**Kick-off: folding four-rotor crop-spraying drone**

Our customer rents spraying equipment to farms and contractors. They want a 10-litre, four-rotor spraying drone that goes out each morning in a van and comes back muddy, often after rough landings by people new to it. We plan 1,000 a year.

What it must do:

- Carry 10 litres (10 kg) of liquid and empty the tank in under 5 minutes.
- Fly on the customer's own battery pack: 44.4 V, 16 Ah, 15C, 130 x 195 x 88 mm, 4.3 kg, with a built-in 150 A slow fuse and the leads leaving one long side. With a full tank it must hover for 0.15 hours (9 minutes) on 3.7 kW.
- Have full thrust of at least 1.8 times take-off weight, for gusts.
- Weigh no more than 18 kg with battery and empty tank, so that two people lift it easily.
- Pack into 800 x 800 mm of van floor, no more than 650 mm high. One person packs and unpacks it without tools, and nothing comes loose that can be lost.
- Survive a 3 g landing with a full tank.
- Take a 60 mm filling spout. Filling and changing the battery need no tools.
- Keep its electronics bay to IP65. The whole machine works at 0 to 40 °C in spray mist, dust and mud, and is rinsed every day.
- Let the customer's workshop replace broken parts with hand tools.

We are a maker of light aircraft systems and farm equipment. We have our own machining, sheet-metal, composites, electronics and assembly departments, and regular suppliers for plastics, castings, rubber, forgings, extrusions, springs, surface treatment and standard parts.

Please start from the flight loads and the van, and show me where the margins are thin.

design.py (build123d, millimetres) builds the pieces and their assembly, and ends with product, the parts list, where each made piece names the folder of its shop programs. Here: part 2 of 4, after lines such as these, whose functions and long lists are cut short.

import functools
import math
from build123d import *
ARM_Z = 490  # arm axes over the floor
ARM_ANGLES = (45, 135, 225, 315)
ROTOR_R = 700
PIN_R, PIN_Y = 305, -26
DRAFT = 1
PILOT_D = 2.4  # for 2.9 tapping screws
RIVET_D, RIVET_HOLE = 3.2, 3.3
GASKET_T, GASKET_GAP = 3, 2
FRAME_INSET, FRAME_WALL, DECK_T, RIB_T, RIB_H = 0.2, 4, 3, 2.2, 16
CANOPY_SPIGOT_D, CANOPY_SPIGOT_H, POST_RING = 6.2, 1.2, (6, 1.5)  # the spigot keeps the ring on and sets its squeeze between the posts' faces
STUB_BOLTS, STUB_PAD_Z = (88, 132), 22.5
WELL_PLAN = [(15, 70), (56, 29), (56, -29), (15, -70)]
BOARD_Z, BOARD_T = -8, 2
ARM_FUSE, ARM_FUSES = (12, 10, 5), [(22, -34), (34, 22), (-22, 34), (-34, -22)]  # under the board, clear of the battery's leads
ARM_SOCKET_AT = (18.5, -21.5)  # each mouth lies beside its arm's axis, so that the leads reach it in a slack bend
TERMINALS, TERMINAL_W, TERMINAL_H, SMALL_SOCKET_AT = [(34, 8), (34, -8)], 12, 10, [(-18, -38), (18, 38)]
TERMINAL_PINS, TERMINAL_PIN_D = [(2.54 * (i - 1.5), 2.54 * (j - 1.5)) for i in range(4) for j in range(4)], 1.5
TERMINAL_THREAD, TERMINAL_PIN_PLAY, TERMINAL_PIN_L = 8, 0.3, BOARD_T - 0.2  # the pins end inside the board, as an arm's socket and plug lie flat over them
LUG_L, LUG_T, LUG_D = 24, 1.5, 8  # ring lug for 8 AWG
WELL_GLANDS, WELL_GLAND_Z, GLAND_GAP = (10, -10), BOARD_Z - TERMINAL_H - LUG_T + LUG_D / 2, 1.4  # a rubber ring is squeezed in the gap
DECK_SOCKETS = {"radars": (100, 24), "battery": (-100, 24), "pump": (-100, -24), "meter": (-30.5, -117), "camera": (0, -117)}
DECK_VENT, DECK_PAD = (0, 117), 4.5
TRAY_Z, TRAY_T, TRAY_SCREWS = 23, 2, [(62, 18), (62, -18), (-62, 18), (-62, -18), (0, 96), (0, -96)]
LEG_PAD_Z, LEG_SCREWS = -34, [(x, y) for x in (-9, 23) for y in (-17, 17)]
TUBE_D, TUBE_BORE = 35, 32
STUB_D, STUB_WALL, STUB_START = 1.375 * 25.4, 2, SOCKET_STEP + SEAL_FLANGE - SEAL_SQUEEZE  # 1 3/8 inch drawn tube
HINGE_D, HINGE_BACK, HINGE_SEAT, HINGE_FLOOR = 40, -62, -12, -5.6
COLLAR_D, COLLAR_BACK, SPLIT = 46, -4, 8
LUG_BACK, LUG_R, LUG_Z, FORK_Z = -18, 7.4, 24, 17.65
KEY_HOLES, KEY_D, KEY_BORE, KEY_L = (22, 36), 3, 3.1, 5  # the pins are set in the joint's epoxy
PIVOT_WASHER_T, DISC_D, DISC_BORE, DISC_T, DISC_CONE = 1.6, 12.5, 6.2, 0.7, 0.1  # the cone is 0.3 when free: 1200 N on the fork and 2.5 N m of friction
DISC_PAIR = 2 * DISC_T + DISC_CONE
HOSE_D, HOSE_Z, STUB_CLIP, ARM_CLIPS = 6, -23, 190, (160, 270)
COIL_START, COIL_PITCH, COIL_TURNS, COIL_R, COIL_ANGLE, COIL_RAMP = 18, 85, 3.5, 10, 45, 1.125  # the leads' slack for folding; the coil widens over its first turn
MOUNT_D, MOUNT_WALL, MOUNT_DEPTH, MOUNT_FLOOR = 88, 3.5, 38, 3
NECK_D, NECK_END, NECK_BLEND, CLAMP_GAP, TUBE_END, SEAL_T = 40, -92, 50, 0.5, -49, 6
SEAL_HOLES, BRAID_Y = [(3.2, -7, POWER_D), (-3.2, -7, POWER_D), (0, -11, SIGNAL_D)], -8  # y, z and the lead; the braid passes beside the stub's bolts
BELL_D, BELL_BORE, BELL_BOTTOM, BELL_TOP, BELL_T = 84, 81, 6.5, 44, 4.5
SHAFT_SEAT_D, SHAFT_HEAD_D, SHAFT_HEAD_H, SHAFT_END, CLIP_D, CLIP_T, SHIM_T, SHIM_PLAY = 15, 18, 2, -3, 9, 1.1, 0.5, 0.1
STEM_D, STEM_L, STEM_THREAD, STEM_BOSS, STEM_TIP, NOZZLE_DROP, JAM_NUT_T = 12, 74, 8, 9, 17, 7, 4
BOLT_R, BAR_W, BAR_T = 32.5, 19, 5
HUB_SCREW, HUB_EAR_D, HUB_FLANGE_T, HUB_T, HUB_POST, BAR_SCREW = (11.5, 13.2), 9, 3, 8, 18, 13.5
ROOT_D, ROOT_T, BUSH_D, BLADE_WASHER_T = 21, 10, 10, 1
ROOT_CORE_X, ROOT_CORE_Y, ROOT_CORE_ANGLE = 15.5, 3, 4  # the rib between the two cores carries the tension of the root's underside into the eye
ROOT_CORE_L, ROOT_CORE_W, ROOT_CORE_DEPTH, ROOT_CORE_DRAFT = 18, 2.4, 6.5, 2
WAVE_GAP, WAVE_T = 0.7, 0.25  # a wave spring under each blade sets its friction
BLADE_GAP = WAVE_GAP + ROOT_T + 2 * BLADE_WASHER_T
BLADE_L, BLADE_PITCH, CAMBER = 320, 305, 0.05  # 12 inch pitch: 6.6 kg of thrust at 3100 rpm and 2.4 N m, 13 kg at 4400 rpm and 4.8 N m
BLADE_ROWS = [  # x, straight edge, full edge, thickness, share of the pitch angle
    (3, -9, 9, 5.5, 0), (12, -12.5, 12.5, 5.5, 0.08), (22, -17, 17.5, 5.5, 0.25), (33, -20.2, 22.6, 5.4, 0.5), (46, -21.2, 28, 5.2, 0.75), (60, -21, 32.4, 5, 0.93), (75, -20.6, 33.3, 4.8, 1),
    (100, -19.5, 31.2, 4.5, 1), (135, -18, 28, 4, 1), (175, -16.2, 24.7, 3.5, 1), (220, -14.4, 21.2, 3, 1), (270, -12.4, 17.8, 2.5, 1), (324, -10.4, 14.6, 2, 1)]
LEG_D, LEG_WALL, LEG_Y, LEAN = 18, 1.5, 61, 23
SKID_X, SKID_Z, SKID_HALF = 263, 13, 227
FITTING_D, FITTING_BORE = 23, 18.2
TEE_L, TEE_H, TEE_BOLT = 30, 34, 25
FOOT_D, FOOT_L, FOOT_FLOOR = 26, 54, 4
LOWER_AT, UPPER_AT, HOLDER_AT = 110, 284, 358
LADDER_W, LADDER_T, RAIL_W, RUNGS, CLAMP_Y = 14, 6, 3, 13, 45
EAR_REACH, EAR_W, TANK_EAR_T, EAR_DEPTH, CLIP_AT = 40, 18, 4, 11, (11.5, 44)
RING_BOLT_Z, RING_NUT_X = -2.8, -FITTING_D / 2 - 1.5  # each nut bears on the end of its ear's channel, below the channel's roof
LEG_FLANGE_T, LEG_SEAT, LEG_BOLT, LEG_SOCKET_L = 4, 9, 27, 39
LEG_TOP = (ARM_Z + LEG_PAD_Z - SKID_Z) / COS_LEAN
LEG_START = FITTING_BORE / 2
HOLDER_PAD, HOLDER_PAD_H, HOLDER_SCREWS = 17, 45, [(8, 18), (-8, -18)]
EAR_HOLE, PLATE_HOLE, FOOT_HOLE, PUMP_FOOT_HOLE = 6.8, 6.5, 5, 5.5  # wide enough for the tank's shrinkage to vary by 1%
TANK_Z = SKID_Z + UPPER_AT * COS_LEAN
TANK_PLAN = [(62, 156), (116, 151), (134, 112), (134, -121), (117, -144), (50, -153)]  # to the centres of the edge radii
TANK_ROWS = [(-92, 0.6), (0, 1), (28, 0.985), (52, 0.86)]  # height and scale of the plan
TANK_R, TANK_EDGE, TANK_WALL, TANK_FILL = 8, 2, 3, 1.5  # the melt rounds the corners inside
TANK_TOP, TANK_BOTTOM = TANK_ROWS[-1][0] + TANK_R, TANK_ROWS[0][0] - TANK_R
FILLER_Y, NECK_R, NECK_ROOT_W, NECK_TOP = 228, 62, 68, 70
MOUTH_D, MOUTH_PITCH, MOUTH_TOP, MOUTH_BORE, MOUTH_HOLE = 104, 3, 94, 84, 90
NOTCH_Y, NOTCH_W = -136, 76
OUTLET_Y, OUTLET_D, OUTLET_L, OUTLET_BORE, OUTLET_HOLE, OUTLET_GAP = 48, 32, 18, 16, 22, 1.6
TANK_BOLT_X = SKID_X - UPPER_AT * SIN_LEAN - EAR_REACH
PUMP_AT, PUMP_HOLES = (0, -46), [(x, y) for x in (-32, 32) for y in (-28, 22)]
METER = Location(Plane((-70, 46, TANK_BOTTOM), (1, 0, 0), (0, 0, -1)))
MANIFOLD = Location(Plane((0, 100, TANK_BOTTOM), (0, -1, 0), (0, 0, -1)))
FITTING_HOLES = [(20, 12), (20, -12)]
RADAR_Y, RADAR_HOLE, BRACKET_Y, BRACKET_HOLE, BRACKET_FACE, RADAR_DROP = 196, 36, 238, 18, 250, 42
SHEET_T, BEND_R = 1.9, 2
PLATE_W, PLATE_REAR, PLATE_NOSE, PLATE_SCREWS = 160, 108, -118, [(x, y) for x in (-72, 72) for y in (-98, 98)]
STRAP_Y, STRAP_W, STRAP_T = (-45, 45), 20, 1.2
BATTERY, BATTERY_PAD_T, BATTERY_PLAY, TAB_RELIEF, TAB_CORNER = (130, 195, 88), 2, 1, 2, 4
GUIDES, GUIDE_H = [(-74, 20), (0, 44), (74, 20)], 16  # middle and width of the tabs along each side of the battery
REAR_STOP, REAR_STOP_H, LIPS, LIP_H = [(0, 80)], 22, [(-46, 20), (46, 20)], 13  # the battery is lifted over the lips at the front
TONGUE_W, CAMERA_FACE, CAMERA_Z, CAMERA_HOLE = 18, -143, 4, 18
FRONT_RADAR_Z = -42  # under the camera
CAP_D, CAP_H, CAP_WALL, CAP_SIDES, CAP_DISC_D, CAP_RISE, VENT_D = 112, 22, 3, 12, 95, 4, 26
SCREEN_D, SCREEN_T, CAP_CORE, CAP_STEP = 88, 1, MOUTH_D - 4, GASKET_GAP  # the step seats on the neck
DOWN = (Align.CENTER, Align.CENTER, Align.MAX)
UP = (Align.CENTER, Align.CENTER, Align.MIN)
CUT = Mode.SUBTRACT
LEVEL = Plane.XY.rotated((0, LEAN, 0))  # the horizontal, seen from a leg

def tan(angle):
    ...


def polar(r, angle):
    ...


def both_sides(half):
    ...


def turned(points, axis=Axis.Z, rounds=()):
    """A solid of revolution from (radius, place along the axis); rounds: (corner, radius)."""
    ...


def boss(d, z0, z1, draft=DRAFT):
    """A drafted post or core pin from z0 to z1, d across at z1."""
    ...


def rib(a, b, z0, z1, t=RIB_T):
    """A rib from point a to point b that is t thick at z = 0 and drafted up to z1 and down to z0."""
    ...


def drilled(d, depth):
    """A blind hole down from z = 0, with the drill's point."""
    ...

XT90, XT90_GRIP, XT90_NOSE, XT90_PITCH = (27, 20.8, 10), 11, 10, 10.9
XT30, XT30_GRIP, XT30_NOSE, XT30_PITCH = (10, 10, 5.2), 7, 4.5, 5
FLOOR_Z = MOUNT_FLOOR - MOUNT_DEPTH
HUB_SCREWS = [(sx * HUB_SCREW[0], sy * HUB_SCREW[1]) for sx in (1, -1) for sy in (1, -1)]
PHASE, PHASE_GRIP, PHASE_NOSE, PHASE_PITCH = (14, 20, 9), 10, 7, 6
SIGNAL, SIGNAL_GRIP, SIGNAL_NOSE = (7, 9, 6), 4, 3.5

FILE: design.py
# Propeller

def bar_plan():
    with BuildSketch() as sketch:
        SlotCenterToCenter(2 * BOLT_R, BAR_W)
    return sketch.sketch


def flange_plan():
    with BuildSketch() as sketch:
        add(bar_plan())
        RectangleRounded(2 * HUB_SCREW[0] + HUB_EAR_D, 2 * HUB_SCREW[1] + HUB_EAR_D, HUB_EAR_D / 2)
        fillet([v for v in sketch.vertices() if abs(abs(v.Y) - BAR_W / 2) < 0.01 and abs(v.X) < BOLT_R - 1], 2.9)
    return sketch.sketch


def post_plan():
    with BuildSketch() as sketch:
        RectangleRounded(2 * HUB_POST, BAR_W, 3)
    return sketch.sketch


HUB_BORE = 12


def make_prop_hub():
    with BuildPart() as hub:
        extrude(flange_plan(), HUB_FLANGE_T)
        extrude(bar_plan(), HUB_T)
        extrude(post_plan(), HUB_T + BLADE_GAP)
        Cylinder(SHAFT_HEAD_D / 2, SHAFT_HEAD_H + 0.3, align=UP, mode=CUT)
        Hole(HUB_BORE / 2)
        with Locations(*HUB_SCREWS):
            Hole(1.6)
        with GridLocations(2 * BOLT_R, 0, 2, 1):
            Hole(2.5)  # M5
        with GridLocations(2 * BAR_SCREW, 0, 2, 1):
            Hole(1.5)  # M3
    return hub.part


POCKET_L, POCKET_W, POCKET_DEPTH, WASHER_SEAT_D, WASHER_SEAT, EYE_D, ARC_R, ARC_W, ARC_ANGLE, MARK_DEPTH = 15, 10, 2.5, 17, 1.2, 9, 7.5, 2, 60, 1


def make_top_bar():
    with BuildPart() as bar:
        extrude(bar_plan(), BAR_T)
        with BuildSketch(Plane.XY.offset(BAR_T)):
            with GridLocations(2 * BAR_SCREW, 0, 2, 1):
                RectangleRounded(POCKET_L, POCKET_W, 2.5)
        extrude(amount=-POCKET_DEPTH, mode=CUT)
        with BuildSketch(Plane.XY.offset(BAR_T)):
            Circle(EYE_D / 2)
            for a in (90, 270):
                SlotArc(Edge.make_circle(ARC_R, start_angle=a - ARC_ANGLE / 2, end_angle=a + ARC_ANGLE / 2), ARC_W)
        extrude(amount=-MARK_DEPTH, mode=CUT)
        with Locations((BOLT_R, 0, BAR_T), (-BOLT_R, 0, BAR_T)):
            CounterBoreHole(2.6, WASHER_SEAT_D / 2, WASHER_SEAT)
        with GridLocations(2 * BAR_SCREW, 0, 2, 1):
            Hole(1.6)
    return bar.part


def blade_line(row, hand, side):
    """The poles of one section from nose to tail, as (y, z): its back (side 1), mean line (0) or face (-1). Hand 1 leads with the straight edge, -1 with the full one."""
    x, straight, full, thick, share = row
    slope = share * BLADE_PITCH / (2 * math.pi * (x + BOLT_R))
    nose, tail = (Vector(y, -hand * slope * y) for y in (straight, full)[::hand])
    camber = CAMBER * share * (full - straight)
    lifts = ((0, 0.35), (0, 0.35 + 0.25 * thick), (0.3, 0.72 * thick), (0.65, 0.35 * thick), (1, 0.3))
    return [nose + (tail - nose) * s + Vector(0, side * t + camber * 6 * s * (1 - s)) for s, t in lifts]


def blade(hand):
    with BuildPart() as plan_form:
        with BuildSketch() as outline:
            Polygon((-20, -40), (BLADE_L + 9, -40), (BLADE_L - 11, 40), (-20, 40), align=None)
            tip = BLADE_ROWS[-1]
            for y, x, lean in ((tip[1] - 0.6, BLADE_L + 1.7, -1), (tip[2] + 0.8, BLADE_L - 4.8, 1)):
                Polygon((x - 7, y + lean), (x + 2, y + lean), (x + 2, y - 7 * lean), (x - 1.2, y - 3.2 * lean), (x - 3.6, y - 0.9 * lean), align=None, mode=CUT)
        extrude(amount=30, both=True)
    with BuildPart() as fairing:
        for x, wide, high in ((0, 9.6, ROOT_T / 2 - 0.1), (12, 9, 4.3), (24, 6.5, 3.4), (35, 1.5, 1.2)):
            with BuildSketch(Plane.YZ.offset(x)):
                Ellipse(wide, high)
        loft()
    with BuildPart() as part:
        for row in BLADE_ROWS:
            back, face = blade_line(row, hand, 1), blade_line(row, hand, -1)
            with BuildSketch(Plane.YZ.offset(row[0])):
                with BuildLine():
                    Bezier(*back)
                    Bezier(*face)
                    Line(back[0], face[0])
                    Line(back[-1], face[-1])
                make_face()
        loft()
        add(plan_form.part, mode=Mode.INTERSECT)
        add(fairing.part)
        add(turned([(0, -ROOT_T / 2), (ROOT_D / 2 - 0.1, -ROOT_T / 2), (ROOT_D / 2, 0), (ROOT_D / 2 - 0.1, ROOT_T / 2), (0, ROOT_T / 2)]))
        Hole(BUSH_D / 2 + 0.1)
        with BuildSketch(Plane.XY.offset(-ROOT_T / 2)):
            with Locations(*(Pos(ROOT_CORE_X, side * ROOT_CORE_Y) * Rot(0, 0, -side * ROOT_CORE_ANGLE) for side in (1, -1))):
                SlotOverall(ROOT_CORE_L, ROOT_CORE_W)
        extrude(amount=ROOT_CORE_DEPTH, taper=ROOT_CORE_DRAFT, mode=CUT)  # cored from below
    return part.part


def make_blade_cw():
    return blade(1)


def make_blade_ccw():
    return blade(-1)  # the same outline with the opposite pitch


BUSH_PROFILE = [(2.6, 0), (BUSH_D / 2 - 0.35, 0), (BUSH_D / 2 - 0.05, 0.3), (BUSH_D / 2 - 0.05, BLADE_GAP - 0.3), (BUSH_D / 2 - 0.35, BLADE_GAP), (2.6, BLADE_GAP)]


def make_blade_bush():  # as long as the hub's post, so that the bolt clamps metal and leaves the blade free
    with BuildPart() as bush:
        add(turned(BUSH_PROFILE))
    return bush.part


# Landing gear

LEG_L = LEG_TOP - LEG_SEAT


def make_leg():
    with BuildPart() as leg:
        with BuildSketch(Plane.XY.offset(LEG_START)):
            Circle(LEG_D / 2)
            Circle(LEG_D / 2 - LEG_WALL, mode=CUT)
        extrude(amount=LEG_L - LEG_START)
        with Locations((0, 0, TEE_BOLT), (0, 0, UPPER_AT + RING_BOLT_Z)):
            Cylinder(1.6, LEG_D + 2, rotation=(0, 90, 0), mode=CUT)
        with Locations((0, 0, LEG_TOP - LEG_BOLT)):
            Cylinder(2.1, LEG_D + 2, rotation=(90, 0, 0), mode=CUT)
    return leg.part


def make_skid():
    with BuildPart() as skid:
        with BuildSketch(Plane.XZ):
            Circle(LEG_D / 2)
            Circle(LEG_D / 2 - LEG_WALL, mode=CUT)
        extrude(amount=SKID_HALF - FOOT_FLOOR, both=True)
        with GridLocations(0, 2 * LEG_Y, 1, 2):
            Cylinder(1.6, LEG_D + 2, rotation=(0, 90, 0), mode=CUT)
    return skid.part


FITTING_PAD = FITTING_D / 2 + 0.8


def make_tee():
    with BuildPart() as tee:
        Cylinder(FITTING_D / 2, TEE_L, rotation=(90, 0, 0))
        Cylinder(FITTING_D / 2 - 0.2, TEE_H, align=UP)
        chamfer([e for e in tee.edges().filter_by(GeomType.CIRCLE) if e.is_closed], 0.8)
        with Locations(*(Pos(0, 0, z) * Rot(0, a, 0) for z in (0, TEE_BOLT) for a in (90, -90))):
            add(boss(7, 9.5, FITTING_PAD, 15))
            Cylinder(1.7, 20, align=UP, mode=CUT)
        Cylinder(FITTING_BORE / 2, TEE_L, rotation=(90, 0, 0), mode=CUT)
        Cylinder(FITTING_BORE / 2 - 0.01, TEE_H, align=UP, mode=CUT)
    return tee.part


def make_skid_cap():
    r, bore = FOOT_D / 2, LEG_D / 2 - 0.4  # stretched onto the skid
    with BuildPart() as cap:
        add(turned([(0, 0), (r - 3.5, 0), (r - 1.5, 1.5), (r - 0.6, 8.5), (r - 2, 9.3), (r - 2, 10.7), (r, 11.5), (r, 23), (r - 2, 23.8), (r - 2, 25.7), (r, 26.5), (r - 2, FOOT_L),
                    (bore + 0.6, FOOT_L), (bore, FOOT_L - 1), (bore, FOOT_FLOOR), (0, FOOT_FLOOR)]))
    return cap.part


def ladder():
    """Two rails with two rungs, between the legs."""
    with BuildPart() as part:
        with BuildSketch():
            Rectangle(LADDER_W, 2 * LEG_Y)
        extrude(amount=LADDER_T / 2, both=True)
        with BuildSketch():
            for y0, y1 in ((-CLAMP_Y + 5, -RUNGS - 1), (1 - RUNGS, RUNGS - 1), (RUNGS + 1, CLAMP_Y - 5)):
                with Locations((0, (y0 + y1) / 2)):
                    RectangleRounded(LADDER_W - 2 * RAIL_W, y1 - y0, 2)
        extrude(amount=LADDER_T, both=True, mode=CUT)
    return part.part


def ring(high):
    r = FITTING_D / 2
    return turned([(0, -high / 2), (r - 0.2, -high / 2), (r, 0), (r - 0.2, high / 2), (0, high / 2)])


def lower_brace_moulding():
    with BuildPart() as brace:
        add(ladder())
        with GridLocations(0, 2 * LEG_Y, 1, 2):
            add(ring(10))
        with BuildSketch():
            with GridLocations(0, 2 * CLAMP_Y + 3, 1, 2):
                Rectangle(LADDER_W + 0.4, 11)
        extrude(amount=5, both=True, taper=DRAFT)
        with BuildSketch():
            with GridLocations(0, 2 * LEG_Y, 1, 2):
                Circle(FITTING_BORE / 2)
            with GridLocations(0, 2 * CLAMP_Y + 4, 1, 2):
                Rectangle(2, 20)
        extrude(amount=10, both=True, mode=CUT)
    return brace.part


def make_lower_brace():
    with BuildPart() as brace:
        add(lower_brace_moulding())
        with GridLocations(0, 2 * CLAMP_Y, 1, 2):
            Cylinder(1.6, 30, rotation=(0, 90, 0), mode=CUT)
    return brace.part


def ear_grooves():  # the ears that carry the tank are channels, open downward
    with BuildPart() as grooves:
        with BuildSketch():
            with Locations(*((RING_NUT_X, y) for y in (LEG_Y, -LEG_Y))):
                Rectangle(EAR_REACH + 10, EAR_W - 2 * RAIL_W, align=(Align.MAX, Align.CENTER))  # from the seats of the ring nuts
        extrude(amount=40, both=True)
        split(bisect_by=LEVEL.offset(-TANK_EAR_T), keep=Keep.BOTTOM)
    return grooves.part


def upper_brace_moulding():
    with BuildPart() as brace:
        add(ladder())
        with GridLocations(0, 2 * LEG_Y, 1, 2):
            add(ring(16))
        with BuildSketch():  # pads for the heads of the ring bolts
            with Locations(*((FITTING_PAD - 2, y) for y in (LEG_Y, -LEG_Y))):
                Rectangle(4, 8)
        extrude(amount=7, both=True, taper=0.55)
        with BuildSketch(LEVEL.offset(-EAR_DEPTH)):
            with Locations(*((-EAR_REACH / 2 - 7, y) for y in (LEG_Y, -LEG_Y))):
                RectangleRounded(EAR_REACH + 2, EAR_W, 3)
        extrude(amount=EAR_DEPTH, taper=2)
        add(ear_grooves(), mode=CUT)
        with BuildSketch():
            with Locations(*((CLIP_AT[0], side * CLIP_AT[1]) for side in (1, -1))):
                Circle(5.2)
                Circle(3.2, mode=CUT)
                with Locations((4, 0)):
                    Rectangle(4, 4.4, mode=CUT)
        extrude(amount=LADDER_T / 2, both=True)
        with GridLocations(0, 2 * LEG_Y, 1, 2):
            Cylinder(FITTING_BORE / 2, 30, mode=CUT)
    return brace.part


def make_upper_brace():
    with BuildPart() as brace:
        add(upper_brace_moulding())
        for y in (LEG_Y, -LEG_Y):
            with Locations((0, y, RING_BOLT_Z)):
                Cylinder(1.7, 30, rotation=(0, 90, 0), mode=CUT)
            with Locations(LEVEL.location * Pos(-EAR_REACH, y)):
                Cylinder(EAR_HOLE / 2, 20, mode=CUT)
    return brace.part


LEG_SOCKET_D = 24


def leg_socket_moulding():
    with BuildPart() as socket:
        with BuildSketch(Plane.XY.offset(12)):
            with Locations((7.3, 0)):
                RectangleRounded(44, 50, 5)
        extrude(amount=-40, taper=DRAFT)
        split(bisect_by=LEVEL.offset(-LEG_FLANGE_T), keep=Keep.TOP)
        add(boss(LEG_SOCKET_D - 0.8, 12, -LEG_SOCKET_L))
        add(rib((0, 0), (27, 0), -22, 0, 3).split(Plane((11, 0, -21), z_dir=(-7, 0, 16))))
        split(bisect_by=LEVEL, keep=Keep.BOTTOM)
        r = FITTING_BORE / 2
        add(turned([(0, 12), (7.3, 12), (7, -LEG_SEAT), (r, -LEG_SEAT), (r, 0.6 - LEG_SOCKET_L), (r + 0.6, -LEG_SOCKET_L), (0, -LEG_SOCKET_L)]), mode=CUT)
    return socket.part


def make_leg_socket():
    with BuildPart() as socket:
        add(leg_socket_moulding())
        with Locations(*(LEVEL.location * Pos(p) for p in LEG_SCREWS)):
            Cylinder(2.25, 12, mode=CUT)
        with Locations((0, 0, -LEG_BOLT)):
            Cylinder(2.1, 30, rotation=(90, 0, 0), mode=CUT)  # fore and aft, so that the bolt points past the battery
    return socket.part


HOLDER_CLAMP, HOLDER_PILOT = 15.5, 7.5


def plug_holder_moulding():
    with BuildPart() as holder:
        add(ring(14))
        with BuildSketch():
            with Locations((HOLDER_PAD - 2, 0)):
                Rectangle(4, 24)
            with Locations(*((11, y) for y, _ in HOLDER_SCREWS)):
                Rectangle(6.4, 5.8)
        extrude(amount=HOLDER_PAD_H / 2, both=True, taper=0.55)
        with BuildSketch():
            with Locations((0, -HOLDER_CLAMP + 1)):
                Rectangle(10, 11)
        extrude(amount=7, both=True, taper=0.6)
        Hole(FITTING_BORE / 2)
        with Locations((0, -HOLDER_CLAMP)):
            Box(2.4, 16, 20, mode=CUT)
    return holder.part


def make_plug_holder():
    with BuildPart() as holder:
        add(plug_holder_moulding())
        with Locations((0, -HOLDER_CLAMP)):
            Cylinder(1.6, 14, rotation=(0, 90, 0), mode=CUT)
        with Locations(*(Pos(HOLDER_PAD, y, z) * Rot(0, 90, 0) for y, z in HOLDER_SCREWS)):
            add(drilled(PILOT_D, HOLDER_PILOT), mode=CUT)
    return holder.part


# Tank

TANK_INSERTS = {  # x, y and the face that they open in
    "ears": [(sx * TANK_BOLT_X, sy * LEG_Y, 0) for sx in (1, -1) for sy in (1, -1)],
    "plate": [(x, y, TANK_TOP) for x, y in PLATE_SCREWS],
    "pump": [(PUMP_AT[0] + x, PUMP_AT[1] + y, TANK_BOTTOM) for x, y in PUMP_HOLES],
    "fittings": [tuple((place * Pos(hole)).position) for place in (METER, MANIFOLD) for hole in FITTING_HOLES],
    "radar": [(side * RADAR_HOLE, RADAR_Y, -TANK_R) for side in (1, -1)],
    "bracket": [(side * BRACKET_HOLE, BRACKET_Y, -TANK_R) for side in (1, -1)]}
INSERT_L = 8


def hollow(size, grow, radius, depth):
    """A drafted recess with round edges that opens upward from z = 0."""
    with BuildPart() as part:
        with BuildSketch(Plane.XY.offset(depth)):
            RectangleRounded(size[0] + 2 * (grow + depth * tan(2)), size[1] + 2 * (grow + depth * tan(2)), radius + grow + depth * tan(2) + 1)
        extrude(amount=-depth - grow, taper=2)
        fillet(part.edges().group_by(Axis.Z)[0], radius + grow)
    return part.part


def creases(part):
    """The edges at which two faces meet at an angle."""
    faces = {}
    for face in part.faces():
        for edge in face.edges():
            faces.setdefault(edge, []).append(face)
    return [edge for edge, pair in faces.items() if len(pair) == 2 and pair[0].normal_at(edge @ 0.5).get_angle(pair[1].normal_at(edge @ 0.5)) > 5]


@functools.cache
def tank_form(wall):
    """The tank's outside, or with a wall the room inside it."""
    with BuildPart() as belly:
        ConvexPolyhedron([(x * k, y * k, z) for z, k in TANK_ROWS for x, y in both_sides(TANK_PLAN)])
        offset(amount=TANK_R - wall, kind=Kind.ARC)
    with BuildPart() as neck:
        with BuildSketch(Plane.XY.offset(wall - TANK_R)) as outline:
            nose = FILLER_Y + NECK_R - wall
            Polygon(*both_sides([(NECK_ROOT_W - wall, 110 + wall), (NECK_R - 3 - wall, nose)]), align=None)
            fillet(outline.vertices().group_by(Axis.Y)[-1], NECK_R - 2 - wall)
            fillet(outline.vertices().group_by(Axis.Y)[0], 16 - wall)
        extrude(amount=NECK_TOP + TANK_R - 2 * wall, taper=DRAFT)
        fillet([e for face in neck.faces().filter_by(Plane.XY) for e in face.edges()], TANK_R - wall)
    with BuildPart() as form:
        add(belly.part)
        add(neck.part)
        fillet(form.edges(Select.NEW), 1 + wall)
        with BuildSketch() as notch:
            with Locations((0, NOTCH_Y - 20)):
                Trapezoid(NOTCH_W + 46, 40, 60)
            fillet(notch.vertices(), 6)
            offset(amount=wall + 2.5)
        for z in (70, -70):
            extrude(Pos(0, 0, z) * notch.sketch, -z, taper=2, mode=CUT)
        for side in (0, 180):
            for y in (LEG_Y, -LEG_Y):
                with Locations(Rot(0, 0, side) * Pos(TANK_BOLT_X + 16, y) * Rot(180, 0, 0)):
                    add(hollow((64, 38), wall, 5, 100), mode=CUT)
                with BuildSketch(Plane(Rot(0, 0, side) * Pos(TANK_BOLT_X + EAR_REACH, y) * Rot(0, -LEAN, 0))) as groove:
                    Polygon((-14, -9), (12, -22), (12, 22), (-14, 9), align=None)
                    fillet(groove.vertices().group_by(Axis.X)[0], 8)
                    if wall:
                        offset(amount=wall)
                extrude(amount=80, both=True, mode=CUT)
        for y in STRAP_Y:
            with BuildSketch(Plane.YZ):
                with Locations((y, TANK_TOP + 5)):
                    RectangleRounded(STRAP_W + 12 + 2 * wall, 16 + 2 * wall, 7.5 + wall)
            extrude(amount=140, both=True, mode=CUT)
        fillet(creases(form.part), TANK_FILL if wall else TANK_EDGE)
        for name, spots in TANK_INSERTS.items():
            r = (3 if name == "ears" else 2.5) + wall
            with BuildPart(mode=Mode.PRIVATE) as pin:
                Cylinder(r, INSERT_L + 1 + wall, align=UP)
                if wall:
                    fillet(pin.edges().group_by(Axis.Z)[-1], wall)
            with Locations(*(Pos(p) * Rot(180 * (name == "plate"), 0, 0) for p in spots)):
                add(pin.part, mode=CUT)
        if wall:
            fillet(creases(form.part), TANK_FILL)
    return form.part


def make_tank():
    with BuildPart() as tank:
        add(tank_form(0))
        add(tank_form(TANK_WALL), mode=CUT)
        with Locations((0, FILLER_Y, NECK_TOP)):
            Cylinder(MOUTH_HOLE / 2, 10, mode=CUT)
        with Locations((0, OUTLET_Y, TANK_BOTTOM)):
            Cylinder(OUTLET_HOLE / 2, 10, mode=CUT)
    return tank.part


def spin_weld_fitting(d, length, bore, hole):
    """A threaded stub that stands on z = 0, with a pilot in the tank's wall."""
    return turned([(bore / 2, -TANK_WALL), (hole / 2 - 0.1, -TANK_WALL), (hole / 2 - 0.1, 0), (d / 2, 0), (d / 2, length - 0.5), (d / 2 - 0.5, length), (bore / 2, length)])


def make_filler_neck():
    high = MOUTH_TOP - NECK_TOP
    with BuildPart() as neck:
        add(spin_weld_fitting(MOUTH_D, high, MOUTH_BORE, MOUTH_HOLE))
        with Locations((0, 0, high)):
            Cylinder(SCREEN_D / 2 + 0.5, SCREEN_T, align=DOWN, mode=CUT)  # the screen hangs inside the sealing line
    return neck.part


def make_outlet_stub():
    return spin_weld_fitting(OUTLET_D, OUTLET_L, OUTLET_BORE, OUTLET_HOLE)


def cap_moulding():
    """z = 0 is the face that bears on the gasket."""
    top = CAP_WALL + CAP_RISE
    with BuildPart() as cap:
        with BuildSketch(Plane.XY.offset(CAP_WALL - CAP_H)) as grip:
            RegularPolygon(CAP_D / 2 + 0.8, CAP_SIDES)
            fillet(grip.vertices(), 20)
        extrude(amount=CAP_H, taper=DRAFT)
        add(turned([(0, CAP_WALL), (CAP_DISC_D / 2, CAP_WALL), (CAP_DISC_D / 2 - 1.5, top), (28, top), (27, top - 1), (0, top - 1)]))
        with BuildSketch(Plane.XY.offset(CAP_WALL)):
            with PolarLocations(43, 4, 45):
                RectangleRounded(20, 6, 2)
        extrude(amount=CAP_RISE + 1.5, taper=10)
        with BuildSketch(Plane.XY.offset(CAP_WALL - CAP_H)):
            with Locations((0, CAP_D / 2 + 3)):
                RectangleRounded(13, 16, 1.5)  # thumb tab
        extrude(amount=3)
        add(turned([(0, CAP_WALL - CAP_H), (CAP_CORE / 2 + 0.3, CAP_WALL - CAP_H), (CAP_CORE / 2, 0), (45, 0), (43.5, 4.5), (29, 4.5), (27, 3), (9.4, 3), (9, -1), (5.1, -1), (5, top), (0, top)]), mode=CUT)
    return cap.part


def make_filler_cap():
    with BuildPart() as cap:
        add(cap_moulding())
        with Locations((0, 0, -CAP_STEP)):
            Cylinder(MOUTH_D / 2, CAP_H, align=DOWN, mode=CUT)  # the thread is turned after moulding
        Hole(6)  # M12 x 1.5 for the vent
    return cap.part


def make_cap_gasket():
    with BuildPart() as gasket:
        with BuildSketch():
            Circle(CAP_CORE / 2 + 0.4)  # pushed into the cap, so that it comes off with it
            Circle(SCREEN_D / 2 - 2, mode=CUT)
        extrude(amount=GASKET_T)
    return gasket.part

def vent(d):
    """A breather with an M12 x 1.5 thread and its own sealing ring."""
    return turned([(0.8, 3.5), (d / 2 - 1.5, 3.5), (d / 2, 2), (d / 2, 0), (6, 0), (6, -7), (0.8, -7)])


def make_vent():
    return vent(VENT_D)


def make_bay_vent():  # lets the barometer feel the air outside
    return vent(17)


def make_filler_screen():
    r = MOUTH_BORE / 2 - 0.5
    with BuildPart() as screen:
        add(turned([(SCREEN_D / 2, 0), (SCREEN_D / 2, SCREEN_T), (r - 1, SCREEN_T), (r - 7, -59), (0, -59), (0, -60), (r - 6, -60), (r, 0)]))
        with PolarLocations(r - 3, 18):
            with Locations((0, 0, -34)):
                Box(12, 6, 40, mode=CUT)
    return screen.part


def make_outlet_filter():
    with BuildPart() as filter_cap:
        r = OUTLET_D / 2
        add(turned([(r, 13), (r + 4, 13), (r + 4, -4), (8, -6), (7, -24), (0, -24), (0, -20), (3, -20), (3, 0), (r, 0)]))
        add(turned([(3, 0), (7, 0), (6, 34), (0, 34), (0, 33), (5, 33), (5, 1), (3, 1)]))
        with Locations((0, 0, 12)):
            Box(20, 3, 16, align=UP, mode=CUT)
        with Locations((0, 0, -17)):
            add(turned([(0, 4), (6.5, 4), (6.5, 21), (7.5, 21), (7.5, 24), (0, 24)], Axis.X))
            add(turned([(0, 0), (3, 0), (3, 24), (0, 24)], Axis.X), mode=CUT)
    return filter_cap.part


def bent_angle(flat_to, drop, width):
    """The quarter bend of a sheet that lies on z = 0 and turns down toward -y at flat_to."""
    with BuildPart() as part:
        with BuildSketch(Plane.YZ):
            with Locations((flat_to, -BEND_R)):
                Circle(BEND_R + SHEET_T)
                Circle(BEND_R, mode=CUT)
                Rectangle(10, 10, align=(Align.MAX, Align.MIN), mode=Mode.INTERSECT)
            with Locations((flat_to - BEND_R, -BEND_R)):
                Rectangle(SHEET_T, drop - BEND_R, align=(Align.MAX, Align.MAX))
        extrude(amount=width / 2, both=True)
    return part.part


PLATE_BEND = CAMERA_FACE + SHEET_T + BEND_R
PLATE_TABS = [  # each row: the turn that brings +x to its edge, where its bend starts, its height, its tabs
    *((turn, BATTERY[0] / 2 + BATTERY_PLAY - BEND_R, GUIDE_H, GUIDES) for turn in (0, 180)),
    *((turn, BATTERY[1] / 2 + BATTERY_PLAY - BEND_R, high, tabs) for turn, high, tabs in ((90, REAR_STOP_H, REAR_STOP), (270, LIP_H, LIPS)))]


def plate_plan():
    with BuildSketch() as sketch:
        with Locations((0, (PLATE_REAR + PLATE_NOSE) / 2)):
            RectangleRounded(PLATE_W, PLATE_REAR - PLATE_NOSE, 8)
        Polygon((-30, PLATE_NOSE), (-TONGUE_W / 2, PLATE_BEND + 6), (-TONGUE_W / 2, PLATE_BEND), (TONGUE_W / 2, PLATE_BEND), (TONGUE_W / 2, PLATE_BEND + 6), (30, PLATE_NOSE), align=None)
        with Locations(*((side * (BATTERY[0] / 2 + 1), y) for side in (1, -1) for y in STRAP_Y)):
            SlotOverall(STRAP_W + 6, 4, rotation=90, mode=CUT)
        with GridLocations(56, 18, 2, 10):
            SlotOverall(42, 9, mode=CUT)
        with Locations(*PLATE_SCREWS):
            Circle(PLATE_HOLE / 2, mode=CUT)
        for turn, start, _, tabs in PLATE_TABS:
            for middle, wide in tabs:
                with Locations(Rot(0, 0, turn) * Pos(start, middle)):
                    Rectangle(30, wide + 2 * TAB_RELIEF, align=(Align.MIN, Align.CENTER), mode=CUT)
    return sketch.sketch


def camera_pad():
    """The end of the plate's tongue, about the camera's middle; it runs on down to the front radar."""
    drop = CAMERA_Z - FRONT_RADAR_Z
    with BuildSketch() as sketch:
        with Locations((0, 12)):
            RectangleRounded(52, drop, 4, align=(Align.CENTER, Align.MAX))
        with Locations((0, -drop)):
            RectangleRounded(2 * RADAR_HOLE + 12, 40, 5)
            RectangleRounded(40, 20, 5, mode=CUT)
            with GridLocations(2 * RADAR_HOLE, 0, 2, 1):
                Circle(2.25, mode=CUT)
        with GridLocations(2 * CAMERA_HOLE, 0, 2, 1):
            Circle(1.7, mode=CUT)
    return sketch.sketch


def upright_tab(high, wide):
    """A tab that bends up from x = 0 on a sheet that lies on z = 0."""
    with BuildPart() as tab:
        with BuildSketch(Plane.XZ):
            with Locations((0, SHEET_T + BEND_R)):
                Circle(BEND_R + SHEET_T)
                Circle(BEND_R, mode=CUT)
                Rectangle(10, 10, align=(Align.MIN, Align.MAX), mode=Mode.INTERSECT)
            with Locations((BEND_R, SHEET_T + BEND_R)):
                Rectangle(SHEET_T, high - SHEET_T - BEND_R, align=(Align.MIN, Align.MIN))
        extrude(amount=wide / 2, both=True)
        fillet(tab.edges().filter_by(Axis.X).group_by(Axis.Z)[-1], TAB_CORNER)
    return tab.part


def make_battery_plate():
    with BuildPart() as plate:
        extrude(plate_plan(), SHEET_T)
        add(bent_angle(PLATE_BEND, TANK_TOP - CAMERA_Z, TONGUE_W))
        with BuildSketch(Plane.XZ.offset(-CAMERA_FACE)):
            with Locations((0, CAMERA_Z - TANK_TOP)):
                add(camera_pad())
        extrude(amount=-SHEET_T)
        add([upright_tab(high, wide).moved(Rot(0, 0, turn) * Pos(start, middle)) for turn, start, high, tabs in PLATE_TABS for middle, wide in tabs])
    return plate.part


BRACKET_W, BRACKET_FOOT = 56, 20


def radar_pad():
    with BuildSketch() as sketch:
        RectangleRounded(2 * RADAR_HOLE + 12, 40, 5)
        RectangleRounded(40, 20, 5, mode=CUT)
        with GridLocations(2 * RADAR_HOLE, 0, 2, 1):
            Circle(2.25, mode=CUT)
    return sketch.sketch


def make_radar_bracket():
    """Drawn with the radar's face at y = 0, looking to -y, and the tank on top."""
    with BuildPart() as bracket:
        with BuildSketch():
            with Locations((0, SHEET_T + BEND_R)):
                Rectangle(BRACKET_W, BRACKET_FOOT - SHEET_T - BEND_R, align=(Align.CENTER, Align.MIN))
            with Locations(*((side * BRACKET_HOLE, BRACKET_FACE - BRACKET_Y) for side in (1, -1))):
                Circle(FOOT_HOLE / 2, mode=CUT)
        extrude(amount=SHEET_T)
        add(bent_angle(SHEET_T + BEND_R, RADAR_DROP - 20, BRACKET_W))
        with BuildSketch(Plane.XZ):
            with Locations((0, -RADAR_DROP)):
                add(radar_pad())
        extrude(amount=-SHEET_T)
    return bracket.part



def case(size, radius=3, edge=1):
    with BuildPart() as part:
        with BuildSketch():
            RectangleRounded(size[0], size[1], radius)
        extrude(amount=size[2])
        chamfer(part.edges().group_by(Axis.Z)[-1], edge)
    return part.part


def unit(size, sockets):
    """An electronics case with keyed plugs in its sides, each (x, y, width along x, width along y)."""
    with BuildPart() as part:
        add(case(size))
        for x, y, dx, dy in sockets:
            with Locations((x, y, size[2] / 2)):
                Box(dx, dy, 6)
    return part.part


ARM_PORTS = [Pos(math.copysign(7, x), math.copysign(25, y), 9) * Rot(0, 0, math.copysign(90, y)) for x, y in (polar(1, a) for a in ARM_ANGLES)]


def make_flight_controller():
    with BuildPart() as controller:
        add(unit((72, 46, 18), [(0, 23, 44, 4), (0, -23, 44, 4), (36, 0, 4, 30), (-36, 0, 4, 30)]))
        with Locations(*ARM_PORTS):
            add(keyed(SIGNAL, SIGNAL_NOSE), mode=CUT)
    return controller.part


def make_damping_pad():
    with BuildPart() as pad:
        with BuildSketch():
            RectangleRounded(66, 40, 3)
        extrude(amount=3)
    return pad.part


def make_power_module():
    return unit((52, 36, 14), [(0, -18, 44, 4), (26, 0, 4, 12), (-26, 0, 4, 12)])


def make_receiver():
    return unit((46, 38, 13), [(0, 19, 40, 4), (23, 0, 4, 12)])


def make_can_hub():
    return unit((20, 60, 12), [(10, 0, 4, 52), (-10, -6, 4, 12), (0, 30, 12, 4)])


def make_rtk_unit():
    return unit((20, 44, 14), [(10, 0, 4, 12), (0, 22, 12, 6), (0, -22, 12, 6)])


def make_satellite_antenna():
    with BuildPart() as antenna:
        Cylinder(17, 11, align=UP)
        fillet(antenna.edges().group_by(Axis.Z)[-1], 4)
        Cylinder(22, 1.6, align=UP)  # ground plane
    return antenna.part


def keyed(size, length, grip=0.0):
    """The keyed nose of a plug along x, 1 smaller all round than its socket."""
    w, h = size[1] / 2 - 1 + grip, size[2] / 2 - 1 + grip
    with BuildPart() as nose:
        with BuildSketch(Plane.YZ):
            Polygon((-w, -h), (w - h / 2, -h), (w, -h / 2), (w, h / 2), (w - h / 2, h), (-w, h), align=None)
        extrude(amount=-length)
    return nose.part


def keyed_socket(size, nose):
    with BuildPart() as socket:
        Box(*size, align=(Align.MAX, Align.CENTER, Align.CENTER))
        add(keyed(size, nose), mode=CUT)
    return socket.part


def keyed_plug(size, grip, nose):
    with BuildPart() as plug:
        Box(grip, size[1], size[2] - 0.4, align=(Align.MIN, Align.CENTER, Align.CENTER))
        chamfer(plug.edges().filter_by(Axis.Z).group_by(Axis.X)[-1], 1)
        add(keyed(size, nose, 0.01))
    return plug.part


def make_arm_socket():
    return keyed_socket(XT90, XT90_NOSE)


def make_arm_plug():
    return keyed_plug(XT90, XT90_GRIP, XT90_NOSE)


def make_small_socket():
    return keyed_socket(XT30, XT30_NOSE)


def make_small_plug():
    return keyed_plug(XT30, XT30_GRIP, XT30_NOSE)


def make_phase_plug():
    return keyed_plug(PHASE, PHASE_GRIP, PHASE_NOSE)


def make_signal_plug():
    return keyed_plug(SIGNAL, SIGNAL_GRIP, SIGNAL_NOSE)


PANEL_NOSE, PANEL_TAIL, PANEL_PLUG_END = 11, -7, 30


def make_panel_socket():
    """M8 x 1 for the plug, on an M12 x 1.5 thread with its own sealing ring."""
    with BuildPart() as socket:
        add(turned([(0, PANEL_TAIL), (6, PANEL_TAIL), (6, 0), (4, 0), (4, PANEL_NOSE), (0, PANEL_NOSE)]))
        with BuildSketch():
            RegularPolygon(7, 6, major_radius=False)
        extrude(amount=3)
    return socket.part


def make_panel_plug():
    return turned([(4, 4), (5.2, 4), (5.2, 14), (4.6, 14), (4.6, 24), (3.2, PANEL_PLUG_END), (0, PANEL_PLUG_END), (0, PANEL_NOSE), (4, PANEL_NOSE)])


def make_battery_terminal():
    with BuildPart() as terminal:
        Box(TERMINAL_W, TERMINAL_W, TERMINAL_H, align=DOWN)
        chamfer(terminal.edges().group_by(Axis.Z)[0], 0.5)
        with Locations((0, 0, -TERMINAL_H)):
            Cylinder(2.5, TERMINAL_THREAD, align=UP, mode=CUT)  # M5
        with Locations(*TERMINAL_PINS):
            Cylinder((TERMINAL_PIN_D - TERMINAL_PIN_PLAY) / 2, TERMINAL_PIN_L, align=UP)
    return terminal.part


def make_arm_fuse():
    with BuildPart() as fuse:
        Box(*ARM_FUSE, align=DOWN)
        chamfer(fuse.edges().group_by(Axis.Z)[0], 0.5)
    return fuse.part


def make_ring_lug():
    """Its tongue lies on z = 0 and its barrel toward -x."""
    with BuildPart() as lug:
        with BuildSketch():
            Circle(5)
            Rectangle(12, LUG_D - 1, align=(Align.MAX, Align.CENTER))
            Circle(2.65, mode=CUT)
        extrude(amount=LUG_T)
        with Locations((0, 0, LUG_D / 2)):
            add(turned([(0, -9), (LUG_D / 2, -10.5), (LUG_D / 2, -LUG_L), (3, -LUG_L), (3, -12), (0, -12)], Axis.X))
    return lug.part


MAIN, MAIN_GRIP, MAIN_NOSE, MAIN_PITCH, MAIN_FOOT = (30, 28, 14), 14, 14, 14, 2.5


def make_battery_socket():
    """Screwed down by two ears that lie beside its contacts."""
    with BuildPart() as socket:
        Box(*MAIN, align=(Align.MAX, Align.CENTER, Align.CENTER))
        chamfer(socket.edges().filter_by(Axis.X).group_by(Axis.Z)[-1], 1.2)
        with BuildSketch(Plane.XY.offset(-MAIN[2] / 2)):
            for x, y in HOLDER_SCREWS:
                with Locations((x - MAIN[0] / 2, y)):
                    SlotCenterPoint((0, math.copysign(2, -y)), (0, 0), 8)
                    Circle(1.6, mode=CUT)
        extrude(amount=MAIN_FOOT)
        add(keyed(MAIN, MAIN_NOSE), mode=CUT)
        with Locations((-MAIN_NOSE - 1, 0, MAIN[2] / 2)):
            Box(0.6, MAIN[1], 0.8, mode=CUT)  # seam of the rear cover
    return socket.part


def make_battery_plug():
    with BuildPart() as plug:
        Box(MAIN_GRIP, MAIN[1] - 1, MAIN[2] - 1, align=(Align.MIN, Align.CENTER, Align.CENTER))
        chamfer(plug.edges().filter_by(Axis.X), 3)
        with BuildSketch(Plane.YZ.offset(MAIN_GRIP / 2)):  # finger groove
            Rectangle(MAIN[1], MAIN[2])
            RectangleRounded(MAIN[1] - 2.4, MAIN[2] - 2.4, 4, mode=CUT)
        extrude(amount=1.5, both=True, mode=CUT)
        add(keyed(MAIN, MAIN_NOSE, 0.01))
    return plug.part


def make_battery():
    with BuildPart() as battery:
        Box(*BATTERY, align=UP)
        fillet(battery.edges(), 4)
    return battery.part


def make_battery_pad():
    with BuildPart() as pad:
        with BuildSketch():
            RectangleRounded(BATTERY[0] - 6, BATTERY[1] - 6, 6)
        extrude(amount=BATTERY_PAD_T)
    return pad.part


def make_battery_strap():
    wide, high = BATTERY[0], BATTERY[2] + BATTERY_PAD_T + SHEET_T
    with BuildPart() as strap:
        with BuildSketch(Plane.XZ) as loop:
            with Locations((0, high / 2)):
                Rectangle(wide, high)
            fillet(loop.vertices().group_by(Axis.Y)[-1], 4)
            inside = loop.sketch_local
            offset(amount=STRAP_T)
            add(inside, mode=CUT)
        extrude(amount=STRAP_W / 2, both=True)
    return strap.part


def make_camera():
    with BuildPart() as camera:
        with BuildSketch(Plane.XZ):
            RectangleRounded(60, 30, 4)
        extrude(amount=26)
        chamfer(camera.edges().group_by(Axis.Y)[0], 1.5)
        with BuildSketch(Plane.XZ.offset(9)):  # seam of the back shell
            Rectangle(62, 32)
            RectangleRounded(59, 29, 3.5, mode=CUT)
        extrude(amount=0.6, mode=CUT)
        with BuildSketch(Plane.XZ.offset(26)):
            Circle(7)
            with GridLocations(38, 0, 2, 1):
                Circle(6)
        extrude(amount=-2, mode=CUT)
        with GridLocations(2 * CAMERA_HOLE, 0, 2, 1):
            Cylinder(1.5, 14, rotation=(90, 0, 0), mode=CUT)
    return camera.part


RADAR_PORT = (35, 14, 9)  # one on each side, so that the bus runs on to the next


def make_radar():
    """Its back lies on z = 0."""
    with BuildPart() as radar:
        add(case((58, 52, 17), 5, 2.5))
        add(case((2 * RADAR_HOLE + 12, 44, 3), 5, 0.5))
        with GridLocations(2 * RADAR_HOLE, 0, 2, 1):
            Hole(FOOT_HOLE / 2)
        with Locations((0, *RADAR_PORT[1:])):
            Cylinder(3.5, 2 * RADAR_PORT[0], rotation=(0, 90, 0))
    return radar.part


PUMP_PORT = (42, 38, 30)


def make_pump():
    """Its feet lie on z = 0."""
    with BuildPart() as pump:
        with BuildSketch():
            RectangleRounded(76, 66, 5)
            with Locations(*((x, y) for x, y in PUMP_HOLES)):
                Circle(PUMP_FOOT_HOLE / 2, mode=CUT)
        extrude(amount=4)
        with Locations((0, -14, PUMP_PORT[2])):
            Cylinder(25, 66, rotation=(90, 0, 0))
            Box(24, 50, 28, align=DOWN)
        with BuildSketch(Plane.XZ.offset(-19)):
            with Locations((0, PUMP_PORT[2])):
                RectangleRounded(52, 52, 12)
        extrude(amount=-32)
        with Locations((0, PUMP_PORT[1], PUMP_PORT[2])):
            Cylinder(7, 2 * PUMP_PORT[0], rotation=(0, 90, 0))
            Cylinder(3, 2 * PUMP_PORT[0], rotation=(0, 90, 0), mode=CUT)
    return pump.part


FITTING_Z, FITTING_END = 22, 22


def foot():
    with BuildPart() as part:
        with BuildSketch():
            with Locations((9, 0)):
                RectangleRounded(32, 34, 4)
            with Locations(*FITTING_HOLES):
                Circle(FOOT_HOLE / 2, mode=CUT)
        extrude(amount=4)
    return part.part


def make_flow_meter():
    with BuildPart() as meter:
        add(foot())
        Cylinder(14, FITTING_Z + 10, align=UP)
        with Locations((0, 0, FITTING_Z)):
            Cylinder(6.5, 2 * FITTING_END, rotation=(90, 0, 0))
            Cylinder(3, 2 * FITTING_END, rotation=(90, 0, 0), mode=CUT)
    return meter.part


MANIFOLD_PORTS = (-16.5, -5.5, 5.5, 16.5)


def make_manifold():
    with BuildPart() as manifold:
        add(foot())
        Box(14, 2 * FITTING_END, FITTING_Z + 7, align=UP)
        with Locations(*((0, y, FITTING_Z) for y in MANIFOLD_PORTS)):
            Cylinder(5.2, 14, align=UP)
            Cylinder(2, 14, align=UP, mode=CUT)
        with Locations((0, 2, FITTING_Z)):
            Cylinder(3, 2 * FITTING_END, rotation=(90, 0, 0), mode=CUT)
    return manifold.part


# Standard parts

def cap_screw(d, length):  # ISO 4762
    head, key = {3: (5.5, 2.5), 4: (7, 3), 5: (8.5, 4)}[d]
    with BuildPart() as screw:
        add(turned([(0, d), (head * 0.45, d), (head / 2, d * 0.9), (head / 2, 0), (d / 2, 0), (d / 2, 0.12 * d - length), (0.38 * d, -length), (0, -length)]))
        with BuildSketch(Plane.XY.offset(d)):
            RegularPolygon(key / 2, 6, major_radius=False)
        extrude(amount=-0.55 * d, mode=CUT)
    return screw.part


def button_screw(d, length):  # ISO 7380
    head, high, key = 1.9 * d, 0.55 * d, {3: 2, 4: 2.5, 5: 3}[d]
    with BuildPart() as screw:
        add(turned([(0, high), (0.39 * d, high), (0.68 * d, 0.72 * high), (0.86 * d, 0.4 * high), (head / 2, 0.15 * high), (head / 2, 0), (d / 2, 0), (d / 2, 0.12 * d - length), (0.38 * d, -length), (0, -length)]))
        with BuildSketch(Plane.XY.offset(high)):
            RegularPolygon(key / 2, 6, major_radius=False)
        extrude(amount=-0.6 * high, mode=CUT)
    return screw.part


def tapping_screw(length):  # 2.9 pan head
    with BuildPart() as screw:
        add(turned([(0, 2.4), (1.8, 2.4), (2.75, 1.4), (2.75, 0), (1.45, 0), (1.45, 2.3 - length), (0.3, -length), (0, -length)]))
        with Locations((0, 0, 2.4)):
            Box(2.8, 0.7, 2.6, mode=CUT)
            Box(0.7, 2.8, 2.6, mode=CUT)
    return screw.part


def lock_nut(d):  # ISO 10511
    flats, body, high = {3: (5.5, 2.4, 4), 4: (7, 3.2, 5), 6: (10, 5.2, 7)}[d]
    with BuildPart() as nut:
        with BuildSketch():
            RegularPolygon(flats / 2, 6, major_radius=False)
        extrude(amount=body)
        Cone(0.47 * flats, 0.44 * flats, high, align=UP)
        Hole(d / 2)
    return nut.part


def make_jam_nut():  # ISO 4035
    with BuildPart() as nut:
        with BuildSketch():
            RegularPolygon(6.5, 6, major_radius=False)
            Circle(STEM_THREAD / 2, mode=CUT)
        extrude(amount=JAM_NUT_T)
    return nut.part


def make_key_pin():  # ISO 2338
    return turned([(0, 0), (KEY_D / 2 - 0.3, 0), (KEY_D / 2, 0.5), (KEY_D / 2, KEY_L - 0.3), (KEY_D / 2 - 0.2, KEY_L), (0, KEY_L)])


def make_disc_spring():  # DIN 2093, as fitted
    return turned([(DISC_BORE / 2, DISC_CONE), (DISC_D / 2, 0), (DISC_D / 2, DISC_T), (DISC_BORE / 2, DISC_T + DISC_CONE)])


def washer(bore, outside, thick):
    return turned([(bore / 2, 0), (outside / 2, 0), (outside / 2, thick), (bore / 2, thick)])


def insert(d, length):
    return turned([(d / 2, 0), (d / 2 + 0.5, 0), (d / 2 + 0.5, -length), (d / 2, -length)])


def blind_rivet(grip):  # ISO 15983, as set
    r = RIVET_D / 2
    return turned([(0, 1), (0.5 * r, 1), (1.4 * r, 0.7), (2 * r, 0.2), (2 * r, 0), (r, 0), (r, -grip), (1.35 * r, -grip - 0.1), (1.35 * r, -grip - 1), (0.7 * r, -grip - 1.7), (0, -grip - 1.7)])


def make_wave_spring():  # drawn 0.1 into each face that it presses
    with BuildPart() as wave:
        for angle in range(0, 121, 15):
            with BuildSketch(Plane.XZ.rotated((0, 0, angle))):
                with Locations((BUSH_D / 2 + 2, WAVE_GAP / 2 + polar((WAVE_GAP - WAVE_T) / 2 + 0.1, 3 * angle)[0])):
                    Rectangle(3.6, WAVE_T)
        loft(ruled=True)
    with BuildPart() as spring:
        with PolarLocations(0, 3):
            add(wave.part)
    return spring.part


def make_post_ring():
    with BuildPart() as part:
        Torus(sum(POST_RING) / 2, POST_RING[1] / 2)
    return part.part


def make_camera_buffer():
    return turned([(0, 0), (10, 0), (8.4, -6), (0, -6)])


def make_hose_clip():
    """Drawn under a tube that lies along x."""
    with BuildPart() as clip:
        with BuildSketch(Plane.YZ):
            Circle(TUBE_D / 2 + 1.5)
            Rectangle(16, TUBE_D + 4, align=(Align.CENTER, Align.MAX), mode=Mode.INTERSECT)
            with Locations((0, HOSE_Z)):
                Circle(HOSE_D / 2 + 1.5)
                Rectangle(5, 5, align=(Align.CENTER, Align.MIN))
                Circle(HOSE_D / 2, mode=CUT)
                Rectangle(HOSE_D - 1.6, HOSE_D, align=(Align.CENTER, Align.MAX), mode=CUT)
            Circle(TUBE_D / 2, mode=CUT)
        extrude(amount=7, both=True)
    return clip.part


def make_e_clip():  # DIN 6799
    with BuildPart() as clip:
        with BuildSketch():
            Circle(9.25)
            Circle(CLIP_D / 2, mode=CUT)
            Polygon((0, 3.8), (-5, 3.8), (-10, 6), (-10, -6), (-5, -3.8), (0, -3.8), align=None, mode=CUT)
        extrude(amount=CLIP_T)
    return clip.part


def make_gland():  # M12 x 1.5
    with BuildPart() as gland:
        add(turned([(3.3, -8), (6, -8), (6, 5.5), (8.35, 5.5), (8.35, 16), (7.9, 17.2), (6, 22), (3.3, 22)]))
        with BuildSketch():
            RegularPolygon(7.5, 6, major_radius=False)
            Circle(3.3, mode=CUT)
        extrude(amount=3.5)
    return gland.part


# Places
BODY, TANK = Pos(0, 0, ARM_Z), Pos(0, 0, TANK_Z)
FLIP, OUTWARD, INWARD = Rot(180, 0, 0), Rot(0, 90, 0), Rot(0, -90, 0)
ARMS = [BODY * Rot(0, 0, a) for a in ARM_ANGLES]
HINGES = [arm * Pos(PIN_R, 0) for arm in ARMS]
PIVOTS = [hinge * Pos(0, PIN_Y) for hinge in HINGES]
MOTORS = [arm * Pos(ROTOR_R, 0) for arm in ARMS]
ROTORS = [motor * Rot(0, 0, 90) for motor in MOTORS]
HUBS = [rotor * Pos(0, 0, BELL_TOP) for rotor in ROTORS]
BLADES = [hub * Rot(0, 0, a) * Pos(BOLT_R, 0, HUB_T) for hub in HUBS for a in (0, 180)]
CLOCKWISE = (False, True, False, True)  # seen from above
STEMS = [motor * Pos(0, 0, -MOUNT_DEPTH - STEM_BOSS) for motor in MOTORS]
GEARS = [Rot(0, 0, side) * Pos(SKID_X, 0, SKID_Z) * Rot(0, -LEAN, 0) for side in (0, 180)]
LEGS = [gear * Pos(0, y) for gear in GEARS for y in (LEG_Y, -LEG_Y)]
LEG_BOLTS = [gear * Pos(0, side * LEG_Y, LEG_TOP - LEG_BOLT) * Rot(0, 0, side * 90) for gear in GEARS for side in (1, -1)]
HOLDER = LEGS[3] * Pos(0, 0, HOLDER_AT)
BATTERY_SOCKET = HOLDER * Location(Plane((HOLDER_PAD + MAIN[2] / 2, MAIN[0] / 2, 0), (0, 1, 0), (1, 0, 0)))
ARM_SOCKETS = [arm * Pos(*ARM_SOCKET_AT, BOARD_Z + BOARD_T + XT90[2] / 2) for arm in ARMS]
SMALL_SOCKETS = [BODY * Location(Plane((*p, BOARD_Z + BOARD_T + XT30[0]), (0, 0, 1), (0, 1, 0))) for p in SMALL_SOCKET_AT]
LUGS = [BODY * Pos(*p, BOARD_Z - TERMINAL_H - LUG_T) for p in TERMINALS]
GLAND_SEATS = [BODY * Pos(-WELL_PLAN[1][0], y, WELL_GLAND_Z) * INWARD for y in WELL_GLANDS]
GLANDS = [seat * Pos(0, 0, GLAND_GAP) for seat in GLAND_SEATS]
PANELS = {name: BODY * Pos(*p, DECK_T / 2 - DECK_PAD) * FLIP for name, p in DECK_SOCKETS.items()}
BAY_VENT = BODY * Pos(*DECK_VENT, DECK_T / 2 - DECK_PAD) * FLIP
TRAY = BODY * Pos(0, 0, TRAY_Z + TRAY_T)
UNIT_X, UNIT_Y, ANTENNA_Y = 76, 68, 122
CONTROLLER = TRAY * Pos(0, 0, 3)
INNER_SEALS = [arm * Pos(STUB_START, 0) * Rot(0, 0, 180) * Rot(90, 0, 0) for arm in ARMS]
OUTER_SEALS = [motor * Pos(TUBE_END, 0) for motor in MOTORS]
ESCS = [motor * Pos(0, 0, FLOOR_Z) for motor in MOTORS]
NOZZLES = [stem * Pos(0, 0, -STEM_L - NOZZLE_DROP) * Rot(0, 0, 180 * (polar(1, a)[0] < 0) - a) for stem, a in zip(STEMS, ARM_ANGLES)]  # each fan lies across the track
DISC_STACKS = [pivot * FLIP * Pos(0, 0, LUG_Z + PIVOT_WASHER_T + DISC_PAIR) for pivot in PIVOTS]
PLATE = TANK * Pos(0, 0, TANK_TOP)
CAMERA = TANK * Pos(0, CAMERA_FACE, CAMERA_Z)
PUMP = TANK * Pos(*PUMP_AT, TANK_BOTTOM) * Rot(0, 180, 0)
OUTLET = TANK * Pos(0, OUTLET_Y, TANK_BOTTOM - OUTLET_L - OUTLET_GAP)
BRACKET = TANK * Pos(0, BRACKET_FACE, -TANK_R - SHEET_T) * Rot(0, 0, 180)
RADARS = [  # to the ground, to the rear and to the front
    TANK * Pos(0, RADAR_Y, -TANK_R) * FLIP, TANK * Location(Plane((0, BRACKET_FACE, -TANK_R - SHEET_T - RADAR_DROP), (1, 0, 0), (0, 1, 0))),
    TANK * Location(Plane((0, CAMERA_FACE, FRONT_RADAR_Z), (1, 0, 0), (0, -1, 0)))]
MOUTH = TANK * Pos(0, FILLER_Y, MOUTH_TOP)
CAP = MOUTH * Pos(0, 0, GASKET_GAP)


def spot(place, *point):
    return [round(v, 3) for v in (place * Pos(*point)).position]


def way(place, *direction):
    return [round(v, 5) for v in ((place * Pos(*direction)).position - place.position).normalized()]


def some(name, group=0, count=1):
    """The names of a group of copies: the second four of "Screw" are Screw-5 to Screw-8."""
    return [f"{name}-{group * count + k + 1}" for k in range(count)]


def blade_name(k):
    return f"Blade {'CW' if CLOCKWISE[k // 2] else 'CCW'}-{k // 4 * 2 + k % 2 + 1}"


def put(copies, place=BODY, direction=(0, 0, 1), travel=60, **more):
    return {"put": [copies] if isinstance(copies, str) else copies, "from": way(place, *direction), "travel": travel, **more}


def lead(d, finish, *stops):
    """A cable or hose through stops (place, point, direction) on the frame, or with a body's name added, on that body."""
    return {"d": d, "finish": finish, "through": [[stop[3] if len(stop) > 3 else "frame", spot(stop[0], *stop[1]), way(stop[0], *stop[2])] for stop in stops]}


def thread(d, pitch, start, end, male=False):
    return {"male": male, "d": d, "pitch": pitch, "from": list(start), "to": list(end)}


PX, NX, PY, NY, PZ, NZ = (1, 0, 0), (-1, 0, 0), (0, 1, 0), (0, -1, 0), (0, 0, 1), (0, 0, -1)


def braid_way(k):
    """The braid's stops from seal to seal, each with the angle at which its power leads lie: beside the stub's bolts, across the hinge, and in a loose coil that pays out 60 as the arm folds."""
    arm, hinge, outer = ARMS[k], HINGES[k], f"arm {k + 1}"
    coil = []
    for n in range(round(8 * COIL_TURNS) + 1):
        turns, angle = n / 8, COIL_ANGLE + 45 * n
        widening, r = polar(COIL_R, 90 * min(1, turns / COIL_RAMP))
        direction = Vector(COIL_PITCH, *polar(2 * math.pi * r, angle + 90)) + Vector(0, *polar(widening * math.pi / 2 / COIL_RAMP, angle))
        coil.append((hinge, (COIL_START + COIL_PITCH * turns, *polar(r, angle)), direction, outer, angle))
    return [*((arm, (x, BRAID_Y, 0), PX, "frame", 90) for x in (STUB_BOLTS[0] - 3, STUB_BOLTS[1] + 3)), *((hinge, (x, 0, 0), PX, "frame", 90) for x in (HINGE_BACK, HINGE_SEAT)),
            (hinge, (SPLIT, 0, 0), PX, outer, 90), *coil[2:]]
